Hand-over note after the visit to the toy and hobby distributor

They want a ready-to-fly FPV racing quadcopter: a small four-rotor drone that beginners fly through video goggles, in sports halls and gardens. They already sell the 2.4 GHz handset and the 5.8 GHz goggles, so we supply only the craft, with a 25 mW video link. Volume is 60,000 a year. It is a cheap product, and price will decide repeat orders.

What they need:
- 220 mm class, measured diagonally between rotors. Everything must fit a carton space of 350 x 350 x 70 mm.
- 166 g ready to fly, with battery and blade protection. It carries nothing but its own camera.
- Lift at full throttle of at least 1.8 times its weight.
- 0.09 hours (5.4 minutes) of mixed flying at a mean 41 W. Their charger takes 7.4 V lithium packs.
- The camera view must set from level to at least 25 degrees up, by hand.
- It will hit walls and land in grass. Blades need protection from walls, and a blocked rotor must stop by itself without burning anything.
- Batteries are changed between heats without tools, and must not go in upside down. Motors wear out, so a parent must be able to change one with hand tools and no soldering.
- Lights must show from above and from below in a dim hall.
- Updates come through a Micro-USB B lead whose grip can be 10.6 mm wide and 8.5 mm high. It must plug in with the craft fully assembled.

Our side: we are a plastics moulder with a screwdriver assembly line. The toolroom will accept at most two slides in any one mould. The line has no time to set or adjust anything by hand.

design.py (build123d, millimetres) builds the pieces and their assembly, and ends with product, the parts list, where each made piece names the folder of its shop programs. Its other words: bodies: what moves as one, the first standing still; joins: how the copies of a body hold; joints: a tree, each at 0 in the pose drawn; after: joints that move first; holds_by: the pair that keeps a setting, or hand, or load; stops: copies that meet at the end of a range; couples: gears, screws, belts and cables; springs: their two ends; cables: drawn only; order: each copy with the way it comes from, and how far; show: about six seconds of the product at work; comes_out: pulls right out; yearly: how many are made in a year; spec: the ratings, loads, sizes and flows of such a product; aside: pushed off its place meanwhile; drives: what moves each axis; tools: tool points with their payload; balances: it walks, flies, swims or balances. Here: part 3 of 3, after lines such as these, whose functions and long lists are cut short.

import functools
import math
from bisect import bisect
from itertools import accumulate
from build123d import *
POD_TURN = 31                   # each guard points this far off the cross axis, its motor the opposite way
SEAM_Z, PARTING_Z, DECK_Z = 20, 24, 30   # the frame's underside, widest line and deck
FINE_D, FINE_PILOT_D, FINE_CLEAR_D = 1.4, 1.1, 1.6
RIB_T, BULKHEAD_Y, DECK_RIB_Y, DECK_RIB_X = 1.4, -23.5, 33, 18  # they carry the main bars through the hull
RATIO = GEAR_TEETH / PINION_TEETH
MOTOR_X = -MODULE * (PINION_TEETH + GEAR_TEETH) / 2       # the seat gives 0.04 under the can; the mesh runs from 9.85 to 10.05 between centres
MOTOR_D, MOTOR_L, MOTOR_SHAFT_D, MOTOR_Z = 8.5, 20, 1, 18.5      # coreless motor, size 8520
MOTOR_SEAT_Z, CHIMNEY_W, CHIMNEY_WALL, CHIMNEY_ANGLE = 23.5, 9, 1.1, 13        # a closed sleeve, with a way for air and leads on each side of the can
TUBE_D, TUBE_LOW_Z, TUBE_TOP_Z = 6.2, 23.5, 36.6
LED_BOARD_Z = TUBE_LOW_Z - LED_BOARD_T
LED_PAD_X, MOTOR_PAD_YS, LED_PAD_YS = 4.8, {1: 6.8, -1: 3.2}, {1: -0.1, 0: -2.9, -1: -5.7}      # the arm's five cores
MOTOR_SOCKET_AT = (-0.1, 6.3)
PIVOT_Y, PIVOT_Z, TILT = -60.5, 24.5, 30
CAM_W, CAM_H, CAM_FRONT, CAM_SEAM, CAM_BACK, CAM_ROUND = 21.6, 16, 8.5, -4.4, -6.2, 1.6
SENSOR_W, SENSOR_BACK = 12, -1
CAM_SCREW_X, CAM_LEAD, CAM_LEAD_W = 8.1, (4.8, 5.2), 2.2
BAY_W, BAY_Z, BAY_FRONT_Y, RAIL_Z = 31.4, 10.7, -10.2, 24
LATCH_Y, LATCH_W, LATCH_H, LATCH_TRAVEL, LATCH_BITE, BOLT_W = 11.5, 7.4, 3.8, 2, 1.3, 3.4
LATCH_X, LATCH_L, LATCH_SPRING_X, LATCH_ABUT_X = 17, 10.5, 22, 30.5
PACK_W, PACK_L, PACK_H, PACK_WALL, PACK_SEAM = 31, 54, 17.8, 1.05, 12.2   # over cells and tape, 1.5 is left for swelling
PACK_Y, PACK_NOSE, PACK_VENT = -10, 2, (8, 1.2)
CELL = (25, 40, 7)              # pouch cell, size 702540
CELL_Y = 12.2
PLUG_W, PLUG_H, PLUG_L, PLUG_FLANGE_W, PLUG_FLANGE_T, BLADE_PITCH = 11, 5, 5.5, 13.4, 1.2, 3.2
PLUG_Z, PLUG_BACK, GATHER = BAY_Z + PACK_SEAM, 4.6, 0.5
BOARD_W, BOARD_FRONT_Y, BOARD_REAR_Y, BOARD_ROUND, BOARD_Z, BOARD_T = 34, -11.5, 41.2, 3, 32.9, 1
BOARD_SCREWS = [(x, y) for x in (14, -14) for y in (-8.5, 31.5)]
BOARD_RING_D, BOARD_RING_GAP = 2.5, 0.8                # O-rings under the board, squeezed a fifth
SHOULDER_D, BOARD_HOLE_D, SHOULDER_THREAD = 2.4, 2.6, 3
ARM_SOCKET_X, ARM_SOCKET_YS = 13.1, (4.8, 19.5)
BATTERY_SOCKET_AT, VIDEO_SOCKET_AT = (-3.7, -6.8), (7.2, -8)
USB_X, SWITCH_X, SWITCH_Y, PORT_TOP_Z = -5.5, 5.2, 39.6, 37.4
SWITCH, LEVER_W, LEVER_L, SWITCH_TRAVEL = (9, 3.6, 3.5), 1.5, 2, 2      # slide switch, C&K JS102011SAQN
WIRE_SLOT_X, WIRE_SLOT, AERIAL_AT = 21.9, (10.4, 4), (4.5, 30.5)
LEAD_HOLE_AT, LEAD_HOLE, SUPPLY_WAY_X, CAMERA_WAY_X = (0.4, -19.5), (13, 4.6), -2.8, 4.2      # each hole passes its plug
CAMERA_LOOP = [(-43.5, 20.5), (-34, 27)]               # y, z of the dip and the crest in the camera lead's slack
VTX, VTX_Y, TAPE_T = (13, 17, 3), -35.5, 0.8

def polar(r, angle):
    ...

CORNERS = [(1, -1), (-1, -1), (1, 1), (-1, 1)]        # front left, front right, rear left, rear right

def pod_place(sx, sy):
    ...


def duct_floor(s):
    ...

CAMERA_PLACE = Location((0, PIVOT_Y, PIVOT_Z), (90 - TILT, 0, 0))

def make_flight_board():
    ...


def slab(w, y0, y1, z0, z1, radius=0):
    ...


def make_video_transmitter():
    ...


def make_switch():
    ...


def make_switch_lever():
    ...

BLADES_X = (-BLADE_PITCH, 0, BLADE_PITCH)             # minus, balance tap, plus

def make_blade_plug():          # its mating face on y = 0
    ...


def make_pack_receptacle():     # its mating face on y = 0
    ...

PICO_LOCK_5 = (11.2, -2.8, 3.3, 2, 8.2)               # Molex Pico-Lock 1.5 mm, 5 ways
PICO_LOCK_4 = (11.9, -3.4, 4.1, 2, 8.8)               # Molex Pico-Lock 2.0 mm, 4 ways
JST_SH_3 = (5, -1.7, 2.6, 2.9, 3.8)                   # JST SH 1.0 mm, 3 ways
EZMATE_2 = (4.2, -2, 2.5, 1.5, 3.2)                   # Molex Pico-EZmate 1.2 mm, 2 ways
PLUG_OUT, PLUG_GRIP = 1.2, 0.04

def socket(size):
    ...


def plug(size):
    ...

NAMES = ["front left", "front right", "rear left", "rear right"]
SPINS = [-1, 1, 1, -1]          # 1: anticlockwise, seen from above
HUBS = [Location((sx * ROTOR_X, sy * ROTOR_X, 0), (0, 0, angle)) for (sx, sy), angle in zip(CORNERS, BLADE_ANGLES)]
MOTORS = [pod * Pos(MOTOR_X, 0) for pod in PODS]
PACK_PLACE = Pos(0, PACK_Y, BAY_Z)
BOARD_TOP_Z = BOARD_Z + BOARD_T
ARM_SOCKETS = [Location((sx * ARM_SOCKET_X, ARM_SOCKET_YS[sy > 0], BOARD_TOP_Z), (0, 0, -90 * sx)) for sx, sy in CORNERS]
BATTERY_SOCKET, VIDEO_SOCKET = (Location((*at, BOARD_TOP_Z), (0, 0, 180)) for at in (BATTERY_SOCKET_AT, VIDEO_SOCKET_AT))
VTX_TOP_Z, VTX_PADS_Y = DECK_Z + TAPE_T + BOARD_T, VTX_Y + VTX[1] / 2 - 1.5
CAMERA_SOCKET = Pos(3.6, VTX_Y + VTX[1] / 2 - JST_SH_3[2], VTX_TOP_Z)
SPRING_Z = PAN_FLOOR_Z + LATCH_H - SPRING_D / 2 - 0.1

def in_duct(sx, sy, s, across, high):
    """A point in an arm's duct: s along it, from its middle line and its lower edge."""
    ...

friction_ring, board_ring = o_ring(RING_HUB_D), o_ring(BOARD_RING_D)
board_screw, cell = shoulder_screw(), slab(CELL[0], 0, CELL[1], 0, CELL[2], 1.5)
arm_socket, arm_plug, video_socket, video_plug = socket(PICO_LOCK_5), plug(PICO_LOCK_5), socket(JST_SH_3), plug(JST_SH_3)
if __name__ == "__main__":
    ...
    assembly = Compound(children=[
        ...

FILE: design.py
        PACK_PLACE * slab(22, PLUG_L + 1.5, PLUG_L + 4, PACK_WALL, PACK_WALL + 2 * CELL[2]),  # Protection module-1
        Pos(0, PACK_Y, PLUG_Z) * make_pack_receptacle(),  # Pack receptacle-1
        Pos(0, PACK_Y, PLUG_Z) * make_blade_plug(),  # Blade plug-1
        Pos(0, 0, BOARD_Z) * make_flight_board(),  # Flight board-1
        *[Pos(x, y, BOARD_Z - BOARD_RING_GAP / 2) * board_ring for x, y in BOARD_SCREWS],  # Board ring
        *[Pos(x, y, BOARD_TOP_Z) * board_screw for x, y in BOARD_SCREWS],  # Board screw
        *[place * arm_socket for place in ARM_SOCKETS],  # Arm socket
        *[place * arm_plug for place in ARM_SOCKETS],  # Arm plug
        BATTERY_SOCKET * socket(PICO_LOCK_4),  # Supply socket-1
        BATTERY_SOCKET * plug(PICO_LOCK_4),  # Supply plug-1
        *[place * video_socket for place in (VIDEO_SOCKET, CAMERA_SOCKET)],  # Video socket
        *[place * video_plug for place in (VIDEO_SOCKET, CAMERA_SOCKET)],  # Video plug
        Pos(SWITCH_X, SWITCH_Y, BOARD_TOP_Z) * make_switch(),  # Switch-1
        Pos(SWITCH_X + SWITCH_TRAVEL / 2, SWITCH_Y, BOARD_TOP_Z) * make_switch_lever(),  # Switch lever-1
        Pos(0, VTX_Y, DECK_Z) * slab(VTX[0] - 2, -VTX[1] / 2 + 1, VTX[1] / 2 - 1, 0, TAPE_T),  # Foam tape-1
        Pos(0, VTX_Y, DECK_Z + TAPE_T) * make_video_transmitter(),  # Video transmitter-1
    ])


# ---------------------------------------------------------------- Leads
def at(body, point, way=None):
    return [body, [round(v, 2) for v in point], *([[round(v, 3) for v in Vector(*way).normalized()]] if way else [])]


def in_pod(corner, points):
    pod = pod_place(*corner)
    return [at("frame", (pod * Pos(*point)).position, tuple((pod * Pos(*way)).position - pod.position)) for point, way in points]


def arm_lead(corner, pad_y, arch, gap_z, across, high, pin):
    """A core from its hole in the LED board, between the motor's sleeve and a screw boss, along the duct, and up through the deck to its pin of the arm's plug."""
    sx, sy = corner
    side = -sx * sy             # the pod's side on which the duct comes in
    x, bend = LED_PAD_X, arch - TUBE_LOW_Z
    if side * pad_y < 2:        # round the bearing tube
        over = [((x, side * min(side * pad_y + bend, 2.6), arch), (0, side, 0)), ((1, side * 6.6, (arch + gap_z) / 2), (-1, side * 0.2, (gap_z - arch) / 10))]
    else:
        aside = (side * 7.6 - pad_y) / 2
        over = [((x - bend * 0.9, pad_y + aside, arch), (-1, aside / bend, 0))]
    points = in_pod(corner, [((x, pad_y, TUBE_LOW_Z), ABOVE), *over, ((-7.2, side * 8, gap_z), (-1, side * 0.43, 0))])
    inward = tuple(in_duct(sx, sy, 0, 0, 0) - in_duct(sx, sy, 1, 0, 0))
    points += [at("frame", in_duct(sx, sy, s, across, high), inward) for s in (55, 30, 10, -2.5 if sy > 0 else -11)]
    y = ARM_SOCKET_YS[sy > 0] + pin
    if sy < 0:
        points.append(at("frame", (sx * (17.6 - across * 1.2), -12.5, duct_floor(-11) + high + 1.5), (sx * 0.35, 1, 0)))
        points.append(at("frame", (sx * (WIRE_SLOT_X - 0.3 - across), y - 7, duct_floor(-11) + high + 1.6), (sx * 0.3, 1, 0)))
    exit_x = ARM_SOCKET_X + PICO_LOCK_5[2] + PLUG_OUT
    points += [at("frame", (sx * (WIRE_SLOT_X + 0.3), y, DECK_Z), (0, 0, 1)), at("frame", (sx * exit_x, y, BOARD_TOP_Z + 1), (-sx, 0, 0))]
    return points


def power_lead(corner, pole):
    y = MOTOR_PAD_YS[pole]
    return {"d": 1.1, "finish": CORES[pole], "through": arm_lead(corner, y, 28.4 + 0.55 * pole, 25.3 + 0.55 * pole, 0.5 * pole, 2.5, -corner[0] * (2.25 + 0.75 * pole))}


def led_lead(corner, core):
    """core: 1 plus, 0 data, -1 ground."""
    return {"d": 0.5, "finish": CORES[core], "through": arm_lead(corner, LED_PAD_YS[core], 30.2 + 0.3 * core, 27.1 + 0.4 * core, 0.55 * core, 3.4, corner[0] * 1.5 * (1 - core))}


def motor_lead(corner, spin, s):
    """The motor's own lead, down an air way to its plug. s: the terminal; the motors of the clockwise rotors take plus at the other one."""
    pole = s * spin
    x, y, z = MOTOR_X + s * 0.5, MOTOR_D / 2 + 1, MOTOR_Z + MOTOR_L + 0.7
    pin_y, pin_z = MOTOR_SOCKET_AT[1] + 0.6 * pole, LED_BOARD_Z - 0.9
    return {"d": 0.7, "finish": CORES[pole], "through": in_pod(corner, [
        ((x, 0.8, z), (0, 1, 0)), ((x, y - 2.4, z), (0, 1, 0)), ((x, y + 0.2, z - 2.6), BELOW), ((x, y, MOTOR_SEAT_Z + 1.5), BELOW),
        ((x + 3.4, pin_y, pin_z), (1, 0, 0)), ((MOTOR_SOCKET_AT[0] - EZMATE_2[2], pin_y, pin_z), (1, 0, 0))])}


def video_lead(core):
    pin = {1: -1, -1: 0, 0: 1}[core]
    return {"d": 0.6, "finish": CORES[core], "through": [
        at("frame", (VIDEO_SOCKET_AT[0] + pin, VIDEO_SOCKET_AT[1] - JST_SH_3[2] - PLUG_OUT, BOARD_TOP_Z + 1.4), (0, -1, 0)),
        at("frame", (2.4 + pin, -19, BOARD_TOP_Z + 1.4), (-1, -1, -0.1)),
        at("frame", (pin - 3, VTX_PADS_Y, VTX_TOP_Z + 0.3), (0, -1, 0))]}


def camera_lead(core):
    """With a slack loop under the deck; it passes under the bulkhead."""
    x, plug_x, plug_y, _ = CAMERA_WAY_X + 0.6 * core, *(CAMERA_SOCKET * Pos(core, JST_SH_3[2] + PLUG_OUT)).position
    return {"d": 0.5, "finish": CORES[core], "through": [
        *(at("camera", (CAMERA_PLACE * Pos(CAM_LEAD[0] + 0.6 * core, CAM_LEAD[1], z)).position, BEHIND_LENS) for z in (SENSOR_BACK, CAM_BACK - 0.5)),
        *(at("frame", (x, y, z), (0, 1, 0)) for y, z in CAMERA_LOOP),
        at("frame", (x, BULKHEAD_Y, SEAM_Z - 1), (0, 1, 0)), at("frame", (x, LEAD_HOLE_AT[1] - 1, SEAM_Z + 2), ABOVE),
        at("frame", (x, LEAD_HOLE_AT[1] - 1, DECK_Z - 1), ABOVE), at("frame", (plug_x, plug_y, VTX_TOP_Z + 1.4), (0, -1, 0))]}


def supply_lead(k):
    pole, x = (1 if k > 1 else -1), BATTERY_SOCKET_AT[0] + 2 * k - 3
    return {"d": 1.1, "finish": "red plastic" if pole > 0 else "black plastic", "through": [
        at("frame", (pole * BLADE_PITCH + (k % 2 - 0.5) * 1.2, PACK_Y - PLUG_BACK, PLUG_Z), (0, -1, 0)),
        at("frame", (SUPPLY_WAY_X + 1.4 * (k - 1.5), LEAD_HOLE_AT[1], DECK_Z - 0.6), (-0.15, 0, 1)),
        at("frame", (x, BATTERY_SOCKET_AT[1] - PICO_LOCK_4[2] - PLUG_OUT, BOARD_TOP_Z + 1), (0, 1, 0))]}


def made(folder, material, finish):
    return {"folder": folder, "material": material, "finish": finish}


def numbered(name, count, first=1):
    return [f"{name}-{k}" for k in range(first, first + count)]


def put(copies, way, travel):
    return {"put": [copies] if isinstance(copies, str) else copies, "from": [round(v, 4) for v in way], "travel": travel}


def drive_unit(k):
    """One pod's drive, built on the bench. With the cover off, clip and wheel come away, and the motor unplugs and pulls out."""
    sx, sy = CORNERS[k - 1]
    return {"group": f"drive {k}", "steps": [
        {"put": [f"Motor housing-{k}"]},
        put(f"Bush-{2 * k - 1}", ABOVE, 10), put(f"Bush-{2 * k}", BELOW, 10),
        {"group": f"light {k}", "steps": [{"put": [f"LED board-{k}"]}, put(f"Motor socket-{k}", BELOW, 5)]},
        put(f"@light {k}", BELOW, 8), put(f"LED screw-{k}", BELOW, 10),
        {"group": f"motor {k}", "steps": [{"put": [f"Motor-{k}", f"Motor rotor-{k}"]}, put(f"Pinion-{k}", BELOW, 6)]},
        put(f"@motor {k}", BELOW, 22), put(f"Motor plug-{k}", BELOW, 10),
        {"group": f"spindle {k}", "steps": [{"put": [f"Rotor shaft-{k}"]}, put(f"Propeller adapter-{k}", ABOVE, 8)]},
        put(f"@spindle {k}", ABOVE, 30), put(f"Main gear-{k}", BELOW, 12), put(f"Shaft clip-{k}", outward(sx, sy), 12)]}


def outward(sx, sy):
    return (sx * polar(1, POD_TURN)[0], sy * polar(1, POD_TURN)[1], 0)


ABOVE, BELOW = (0, 0, 1), (0, 0, -1)
LENS_WAY = (0, -polar(1, TILT)[0], polar(1, TILT)[1])
BEHIND_LENS = tuple(-v for v in LENS_WAY)
BLACK, RED = "#1c1c1e plastic", "#f0372c plastic"
PROPELLERS = ["Propeller A-1", "Propeller B-1", "Propeller B-2", "Propeller A-2"]
FOUR = range(1, 5)
CORES = {1: "red plastic", 0: "yellow plastic", -1: "black plastic"}
MOTOR_NAME = "coreless brushed DC motor 8520 with knurled shaft end, 7.4 V, 62000 rpm idle, 45000 rpm at 2 mN m, 1.16 ohm, 6.4 A stalled"
CAMERA_NAME = "FPV camera module 600 TVL, 120 degree lens, 5 V 0.1 A"
SWITCH_NAME = "slide switch with detent, C&K JS102011SAQN, 0.3 A"

product = {
    "name": "FPV racing quadcopter 220",
    "yearly": 60000,
    "pieces": {
        "Frame": made("frame", "PA6", BLACK),
        "Motor housing": made("motor_housing", "PA6-GF30", "#2c2c2f plastic"),
        "Motor cover": made("motor_cover", "PA6", RED),
        "Foot": made("foot", "silicone", "#f0372c rubber"),
        "Guard": made("guard", "PA6", RED),
        "Propeller A": made("propeller_a", "PA6", "#f5554a plastic"),
        "Propeller B": made("propeller_b", "PA6", "#f5554a plastic"),
        "Propeller adapter": made("propeller_adapter", "PA6", RED),
        "Main gear": made("main_gear", "acetal (POM)", "white plastic"),

        "Pinion": made("pinion", "PA6", "white plastic"),
        "Rotor shaft": made("rotor_shaft", "stainless steel 304", "stainless steel"),
        "LED board": made("led_board", "FR4", "green"),
        "Flight board": made("flight_board", "FR4", "green"),
        "Canopy": made("canopy", "ABS", "#141416 gloss plastic"),
        # lens, visor and motor covers are tinted and pass the LEDs' light
        "Light lens": made("light_lens", "PC", "#d9202c plastic"),
        "Visor": made("visor", "PC", "#ff9440 plastic"),
        "Camera housing": made("camera_housing", "ABS", RED),
        "Camera lid": made("camera_lid", "ABS", RED),
        "Lower shell": made("lower_shell", "ABS", BLACK),
        "Battery latch": made("battery_latch", "acetal (POM)", BLACK),
        "Latch spring": made("latch_spring", "stainless steel 304", "stainless steel"),
        "Battery tray": made("battery_tray", "ABS", BLACK),
        "Battery lid": made("battery_lid", "ABS", BLACK),
        "Motor": {"bought": MOTOR_NAME, "material": "steel", "finish": "nickel steel", "grams": 4.2},
        "Motor rotor": {"bought": MOTOR_NAME, "material": "steel", "finish": "steel", "grams": 1},
        "Bush": {"bought": "oiled sintered bronze flanged bush 2 x 4 x 3", "material": "sintered bronze", "finish": "bronze", "grams": 0.2},
        "Camera": {"bought": CAMERA_NAME, "material": "ABS", "finish": "black plastic", "grams": 2},
        "Camera glass": {"bought": CAMERA_NAME, "material": "glass", "finish": "#9a84c4 plastic", "grams": 0.2},
        "Video transmitter": {"bought": "5.8 GHz video transmitter module, 25 mW, 4 channels, 5 V 0.2 A", "material": "FR4", "finish": "steel", "grams": 1.6},
        "Foam tape": {"bought": "double-sided foam tape 0.8 mm", "material": "foam", "finish": "grey foam", "grams": 0.05},
        "Cell": {"bought": "lithium-polymer pouch cell 702540, 3.7 V 500 mAh 25C", "material": "aluminium", "finish": "aluminium", "grams": 13},
        "Protection module": {"bought": "2S lithium protection and balance module 15 A with NTC thermistor", "material": "FR4", "finish": "green plastic", "grams": 1.2},
        "Pack receptacle": {"bought": "3-way blade battery receptacle 15 A, with 0.5 mm lead-in", "material": "PA6", "finish": "black plastic", "grams": 0.6},
        "Blade plug": {"bought": "3-way blade battery plug 15 A", "material": "PA6", "finish": "black plastic", "grams": 0.6},
        "Arm socket": {"bought": "Molex Pico-Lock 504050-0591 socket, 5 ways, 3 A", "material": "PA6", "finish": "black plastic", "grams": 0.15},
        "Arm plug": {"bought": "Molex Pico-Lock 504051-0501 plug, 5 ways, 3 A", "material": "PA6", "finish": "white plastic", "grams": 0.1},
        "Motor socket": {"bought": "Molex Pico-EZmate 78171-0002 socket, 2 ways, 3 A", "material": "PA6", "finish": "black plastic", "grams": 0.04},
        "Motor plug": {"bought": "Molex Pico-EZmate 78172-0002 plug, 2 ways, 3 A", "material": "PA6", "finish": "white plastic", "grams": 0.03},
        "Supply socket": {"bought": "Molex Pico-Lock 205338-0004 socket, 4 ways, 6 A a way", "material": "PA6", "finish": "black plastic", "grams": 0.25},
        "Supply plug": {"bought": "Molex Pico-Lock 205341-0204 plug, 4 ways, 6 A a way", "material": "PA6", "finish": "white plastic", "grams": 0.15},
        "Video socket": {"bought": "JST SM03B-SRSS-TB socket, 3 ways, 1 A", "material": "PA6", "finish": "white plastic", "grams": 0.1},
        "Video plug": {"bought": "JST SHR-03V-S plug, 3 ways, 1 A", "material": "PA6", "finish": "white plastic", "grams": 0.05},
        "Switch": {"bought": SWITCH_NAME, "material": "PA6", "finish": "steel", "grams": 0.2},
        "Switch lever": {"bought": SWITCH_NAME, "material": "PA6", "finish": "black plastic", "grams": 0.03},
        "Board ring": {"bought": "ORING 2.5x1"},
        "Board screw": {"bought": "thread-forming shoulder screw 1.4 x 3, shoulder 2.4 x 1.8", "material": "steel", "finish": "zinc steel", "grams": 0.17,
                        "threads": [{"male": True, "d": FINE_D, "pitch": -0.57, "from": [0, 0, -BOARD_T - BOARD_RING_GAP], "to": [0, 0, -BOARD_T - BOARD_RING_GAP - SHOULDER_THREAD]}]},
        "Friction ring": {"bought": "ORING 7x1"},
        "Shaft clip": {"bought": "DIN6799 1.5"},
        **{name: {"bought": "TAPPING 1.4x5"} for name in ("Propeller screw", "LED screw")},
        "Camera screw": {"bought": "TAPPING 1.4x8"},
        **{name: {"bought": "TAPPING 1.7x7"} for name in ("Guard screw", "Cover screw")},
        **{name: {"bought": "TAPPING 1.7x5"} for name in ("Lens screw", "Canopy screw", "Shell screw")},
    },
    "bodies": {
        "frame": ["Frame-1"],
        **{f"{name} rotor": [f"Rotor shaft-{k}", f"Main gear-{k}", f"Shaft clip-{k}", f"Propeller adapter-{k}", blades, f"Propeller screw-{k}"] for k, name, blades in zip(FOUR, NAMES, PROPELLERS)},
        **{f"{name} motor": [f"Motor rotor-{k}", f"Pinion-{k}"] for k, name in zip(FOUR, NAMES)},
        "camera": ["Camera housing-1", "Camera lid-1", "Camera-1", "Camera glass-1", *numbered("Camera screw", 2), *numbered("Friction ring", 2)],
        "latch": ["Battery latch-1"],
        "switch": ["Switch lever-1"],
        "battery": ["Battery tray-1", "Battery lid-1", "Cell-1", "Cell-2", "Protection module-1", "Pack receptacle-1"],
    },
    "joins": [
        *[[f"{a}-{k}", f"{b}-{k}", how] for k in FOUR for a, b, how in (
            ("Motor", "Motor housing", "press"), ("Pinion", "Motor rotor", "press"), ("Shaft clip", "Rotor shaft", "snap"),
            ("Propeller adapter", "Rotor shaft", "overmould"), ("Foot", "Motor cover", "snap"), ("Motor socket", "LED board", "solder"))],
        *[[name, "Frame-1", "press"] for name in numbered("Motor housing", 4)],
        ["Blade plug-1", "Frame-1", "snap"],
        *[[f"Bush-{k}", f"Motor housing-{(k + 1) // 2}", "press"] for k in range(1, 9)],
        *[[name, "Flight board-1", "solder"] for name in (*numbered("Arm socket", 4), "Supply socket-1", "Video socket-1", "Switch-1")],
        ["Video socket-2", "Video transmitter-1", "solder"],
        # the Molex plugs latch and the SH plugs hold by friction
        *[[f"{kind} plug-{k}", f"{kind} socket-{k}", "press"] for kind, count in (("Arm", 4), ("Motor", 4), ("Supply", 1), ("Video", 2)) for k in range(1, count + 1)],
        ["Foam tape-1", "Frame-1", "glue"], ["Video transmitter-1", "Foam tape-1", "glue"], ["Visor-1", "Canopy-1", "glue"],
        ["Camera glass-1", "Camera-1", "glue"],                                            # the camera comes with its lens in the barrel
        ["Battery lid-1", "Battery tray-1", "weld"],                                       # ultrasonic, on a ridge that melts away and is not drawn
        ["Cell-1", "Battery tray-1", "glue"], ["Cell-2", "Cell-1", "glue"], ["Protection module-1", "Battery tray-1", "glue"],   # thin double-sided tape
    ],
    "joints": [
        *[{"name": f"{name} rotor", "type": "hinge", "on": "frame", "moves": f"{name} rotor", "at": [*tuple(hub.position)[:2], TUBE_TOP_Z], "axis": [0, 0, spin]} for name, hub, spin in zip(NAMES, HUBS, SPINS)],
        *[{"name": f"{name} motor", "type": "hinge", "on": "frame", "moves": f"{name} motor", "at": [*tuple(place.position)[:2], MOTOR_Z], "axis": [0, 0, spin]} for name, place, spin in zip(NAMES, MOTORS, SPINS)],
        {"name": "camera tilt", "type": "hinge", "on": "frame", "moves": "camera", "at": [0, PIVOT_Y, PIVOT_Z], "axis": [-1, 0, 0], "range": [-TILT, 0], "holds_by": ["Friction ring-1", "Frame-1"]},
        {"name": "latch", "type": "slide", "on": "frame", "moves": "latch", "at": [LATCH_X, LATCH_Y, SPRING_Z], "axis": [1, 0, 0], "range": [0, LATCH_TRAVEL]},
        {"name": "switch", "type": "slide", "on": "frame", "moves": "switch", "at": [SWITCH_X, SWITCH_Y, BOARD_TOP_Z + SWITCH[2] / 2], "axis": [-1, 0, 0], "range": [0, SWITCH_TRAVEL],
         "holds_by": ["Switch lever-1", "Switch-1"]},
        {"name": "battery", "type": "slide", "on": "frame", "moves": "battery", "at": [0, PACK_Y, PLUG_Z], "axis": [0, 1, 0], "range": [0, 80], "comes_out": True,
         "after": {"latch": LATCH_TRAVEL}, "holds_by": ["Battery latch-1", "Battery tray-1"]},
    ],
    "stops": [
        {"joint": "camera tilt", "at": 0, "between": ["Camera lid-1", "Lower shell-1"]},
        {"joint": "camera tilt", "at": -TILT, "between": ["Camera lid-1", "Frame-1"]},
        {"joint": "latch", "at": 0, "between": ["Battery latch-1", "Lower shell-1"]},
        {"joint": "latch", "at": LATCH_TRAVEL, "between": ["Battery latch-1", "Lower shell-1"]},
        *[{"joint": "switch", "at": end, "between": ["Switch lever-1", "Switch-1"]} for end in (0, SWITCH_TRAVEL)],
        {"joint": "battery", "at": 0, "between": ["Pack receptacle-1", "Blade plug-1"]},
    ],
    "couples": [{"follows": f"{name} motor", "drive": f"{name} rotor", "ratio": -RATIO, "between": [f"Pinion-{k}", f"Main gear-{k}"]} for k, name in zip(FOUR, NAMES)],
    "springs": [{"copy": "Latch spring-1", "from": ["latch", [LATCH_SPRING_X, LATCH_Y, SPRING_Z]], "to": ["frame", [LATCH_ABUT_X, LATCH_Y, SPRING_Z]]}],
    # The gears give 5 x 0.85 of the motor's torque. Hover: 47 g a rotor at 5,800 rpm, 5.3 mN m and 1.2 A.
    # Full throttle: 94 g a rotor at 8,200 rpm, 10.6 mN m and 2.4 A, twice the craft's weight.
    "drives": [{"joint": f"{name} rotor", "by": [f"Motor-{k}", f"Motor rotor-{k}"], "rated": 0.006, "peak": 0.011, "speed": 54000, "brake": False} for k, name in zip(FOUR, NAMES)],
    "tools": [{"on": "Camera-1", "at": list((CAMERA_PLACE * Pos(0, 0, CAM_FRONT)).position), "payload_kg": 0}],
    "balances": True,
    # Rails
    #   VBAT  7.4 V, 3.5 A in hover, 10.3 A at full throttle, 11.9 A at the motors' limit: two cells, protection module with thermistor, blade connector, two 24 AWG leads a pole, J1.
    #   VM    7.4 V, 11.9 A peak: VBAT through the P-MOSFET Q5, which the on/off switch SW1 opens and shuts; an inner plane of the flight board.
    #   +5V   0.8 A: step-down converter U4, from VM through fuse F1; camera and transmitter (J6), pod LEDs (J2 to J5), canopy LEDs.
    #   +3V3  0.1 A: regulator U5 from +5V; processor U1, gyro and accelerometer U2, 2.4 GHz radio U3.
    # Loads
    #   Motors: VM and the low-side MOSFETs Q1 to Q4 (Schottky diode, gate pull-down), J2 to J5 pins 1 and 2, a 24 AWG pair to the LED board, and the motor's own plug there.
    #     Stalled, a motor would take 6.4 A. U1 reads a shunt under each MOSFET (R21 to R24) through an amplifier (U8 to U11, 0.5 V an ampere) in every pulse,
    #     and shortens the pulses to hold 2.8 A; after 0.3 s at that limit it stops all four. From the same readings it reckons each motor's heat, and takes the throttle back at 100 C.
    #   USB: the data pair passes the TVS array U12 at the socket J7.
    #   Pod LEDs: J2 to J5 pins 3 to 5, front and rear on a data line each. Transmitter: J6. Camera: a socket on the transmitter. Each has three 32 AWG cores: plus, signal and ground.
    #   No brakes or encoders. SW1 cuts VM, and with it all drives; after a crash or a lost link the processor stops the motors.
    "cables": [
        *[motor_lead(corner, spin, s) for corner, spin in zip(CORNERS, SPINS) for s in (1, -1)],
        *[power_lead(corner, pole) for corner in CORNERS for pole in (1, -1)],
        *[led_lead(corner, core) for corner in CORNERS for core in CORES],
        *[supply_lead(k) for k in range(4)],
        *[lead(core) for lead in (video_lead, camera_lead) for core in CORES],
        # aerials: 5.8 GHz whip, 2.4 GHz wire
        {"d": 0.7, "finish": "grey plastic", "through": [
            at("frame", (-4.5, VTX_Y - VTX[1] / 2 + 0.5, VTX_TOP_Z + 0.4), (0, -1, 0)), at("frame", (-1.5, -47, VTX_TOP_Z + 0.4), (1, 0, 0)), at("frame", (6, -47, VTX_TOP_Z + 0.4), (1, 0, 0))]},
        {"d": 0.6, "finish": "grey plastic", "through": [
            at("frame", (*AERIAL_AT, BOARD_TOP_Z), ABOVE), at("frame", (AERIAL_AT[0], AERIAL_AT[1] - 4, BOARD_TOP_Z + 4), (0, -1, 0)), at("frame", (AERIAL_AT[0], AERIAL_AT[1] - 29, BOARD_TOP_Z + 4), (0, -1, 0))]},
        # inside the pack: the cells' tabs to the protection module, and on to the receptacle
        *[{"d": 0.8, "finish": "nickel", "through": [at("battery", (x, PACK_Y + CELL_Y, BAY_Z + PACK_WALL + (k + 0.5) * CELL[2]), (0, -1, 0)), at("battery", (x, PACK_Y + PLUG_L + 4, BAY_Z + PACK_WALL + (k + 0.5) * CELL[2]), (0, -1, 0))]}
          for k in range(2) for x in (-6, 6)],
        *[{"d": 1, "finish": "nickel", "through": [at("battery", (x, PACK_Y + PLUG_L + 1.5, PLUG_Z), (0, -1, 0)), at("battery", (x, PACK_Y + PLUG_L, PLUG_Z), (0, -1, 0))]} for x in BLADES_X],
    ],
    "order": [
        {"put": ["Frame-1"]},
        *[step for k, corner in zip(FOUR, CORNERS) for step in (
            drive_unit(k), put(f"@drive {k}", ABOVE, 55), put(f"Guard-{k}", outward(*corner), 20), put(numbered("Guard screw", 2, 2 * k - 1), BELOW, 20))],
        *[step for k in FOUR for step in ({"group": f"cover {k}", "steps": [{"put": [f"Motor cover-{k}"]}, put(f"Foot-{k}", BELOW, 6)]}, put(f"@cover {k}", BELOW, 12))],
        put(numbered("Cover screw", 12), BELOW, 20),
        put("Blade plug-1", BELOW, 10),
        put("Foam tape-1", ABOVE, 10),
        {"group": "transmitter", "steps": [{"put": ["Video transmitter-1"]}, put("Video socket-2", ABOVE, 6)]}, put("@transmitter", ABOVE, 10),
        put(numbered("Board ring", 4), ABOVE, 8),
        {"group": "board", "steps": [{"put": ["Flight board-1"]}, put([*numbered("Arm socket", 4), "Supply socket-1", "Video socket-1"], ABOVE, 8), put(["Switch-1", "Switch lever-1"], ABOVE, 8)]},
        put("@board", ABOVE, 10), put(numbered("Board screw", 4), ABOVE, 10),
        put(["Arm plug-1", "Arm plug-3"], (1, 0, 0), 6), put(["Arm plug-2", "Arm plug-4"], (-1, 0, 0), 6), put(["Supply plug-1", "Video plug-1"], (0, -1, 0), 7),
        {"group": "camera", "steps": [
            {"put": ["Camera housing-1"]}, put(["Camera-1", "Camera glass-1"], BEHIND_LENS, 15), put("Camera lid-1", BEHIND_LENS, 6), put(numbered("Camera screw", 2), BEHIND_LENS, 16),
            put("Friction ring-1", (1, 0, 0), 4), put("Friction ring-2", (-1, 0, 0), 4)]},
        put("@camera", BELOW, 20), put("Video plug-2", (0, 1, 0), 5),
        {"group": "belly", "steps": [{"put": ["Lower shell-1"]}, put("Battery latch-1", ABOVE, 12), put("Latch spring-1", ABOVE, 8)]},
        put("@belly", BELOW, 14), put(numbered("Shell screw", 4), BELOW, 16),
        {"group": "canopy", "steps": [{"put": ["Canopy-1"]}, put("Visor-1", ABOVE, 12), put("Light lens-1", BELOW, 14), put(numbered("Lens screw", 2), BELOW, 18)]},
        put("@canopy", ABOVE, 20), put(numbered("Canopy screw", 4), BELOW, 26),
        put(PROPELLERS, ABOVE, 22), put(numbered("Propeller screw", 4), ABOVE, 10),
        {"group": "pack", "steps": [
            {"put": ["Battery tray-1"]}, put("Cell-1", ABOVE, 12), put("Cell-2", ABOVE, 8), put("Protection module-1", ABOVE, 16), put("Pack receptacle-1", ABOVE, 10), put("Battery lid-1", ABOVE, 8)]},
        {**put("@pack", (0, 1, 0), 80), "aside": {"Battery latch-1": [LATCH_TRAVEL, 0, 0]}},
    ],
    "show": [
        {"move": {"camera tilt": -TILT}, "seconds": 0.8},
        {"move": {"switch": SWITCH_TRAVEL}, "seconds": 0.3},
        {"light": True, "seconds": 0.3},
        {"move": {f"{name} rotor": 720 for name in NAMES}, "seconds": 1.6},
        {"move": {"camera tilt": 0, **{f"{name} rotor": 3600 for name in NAMES}}, "seconds": 3.2, "steady": True},
    ],
    "spec": {"grams": 166, "volts": 7.4, "watts": 41, "run_hours": 0.09},
}
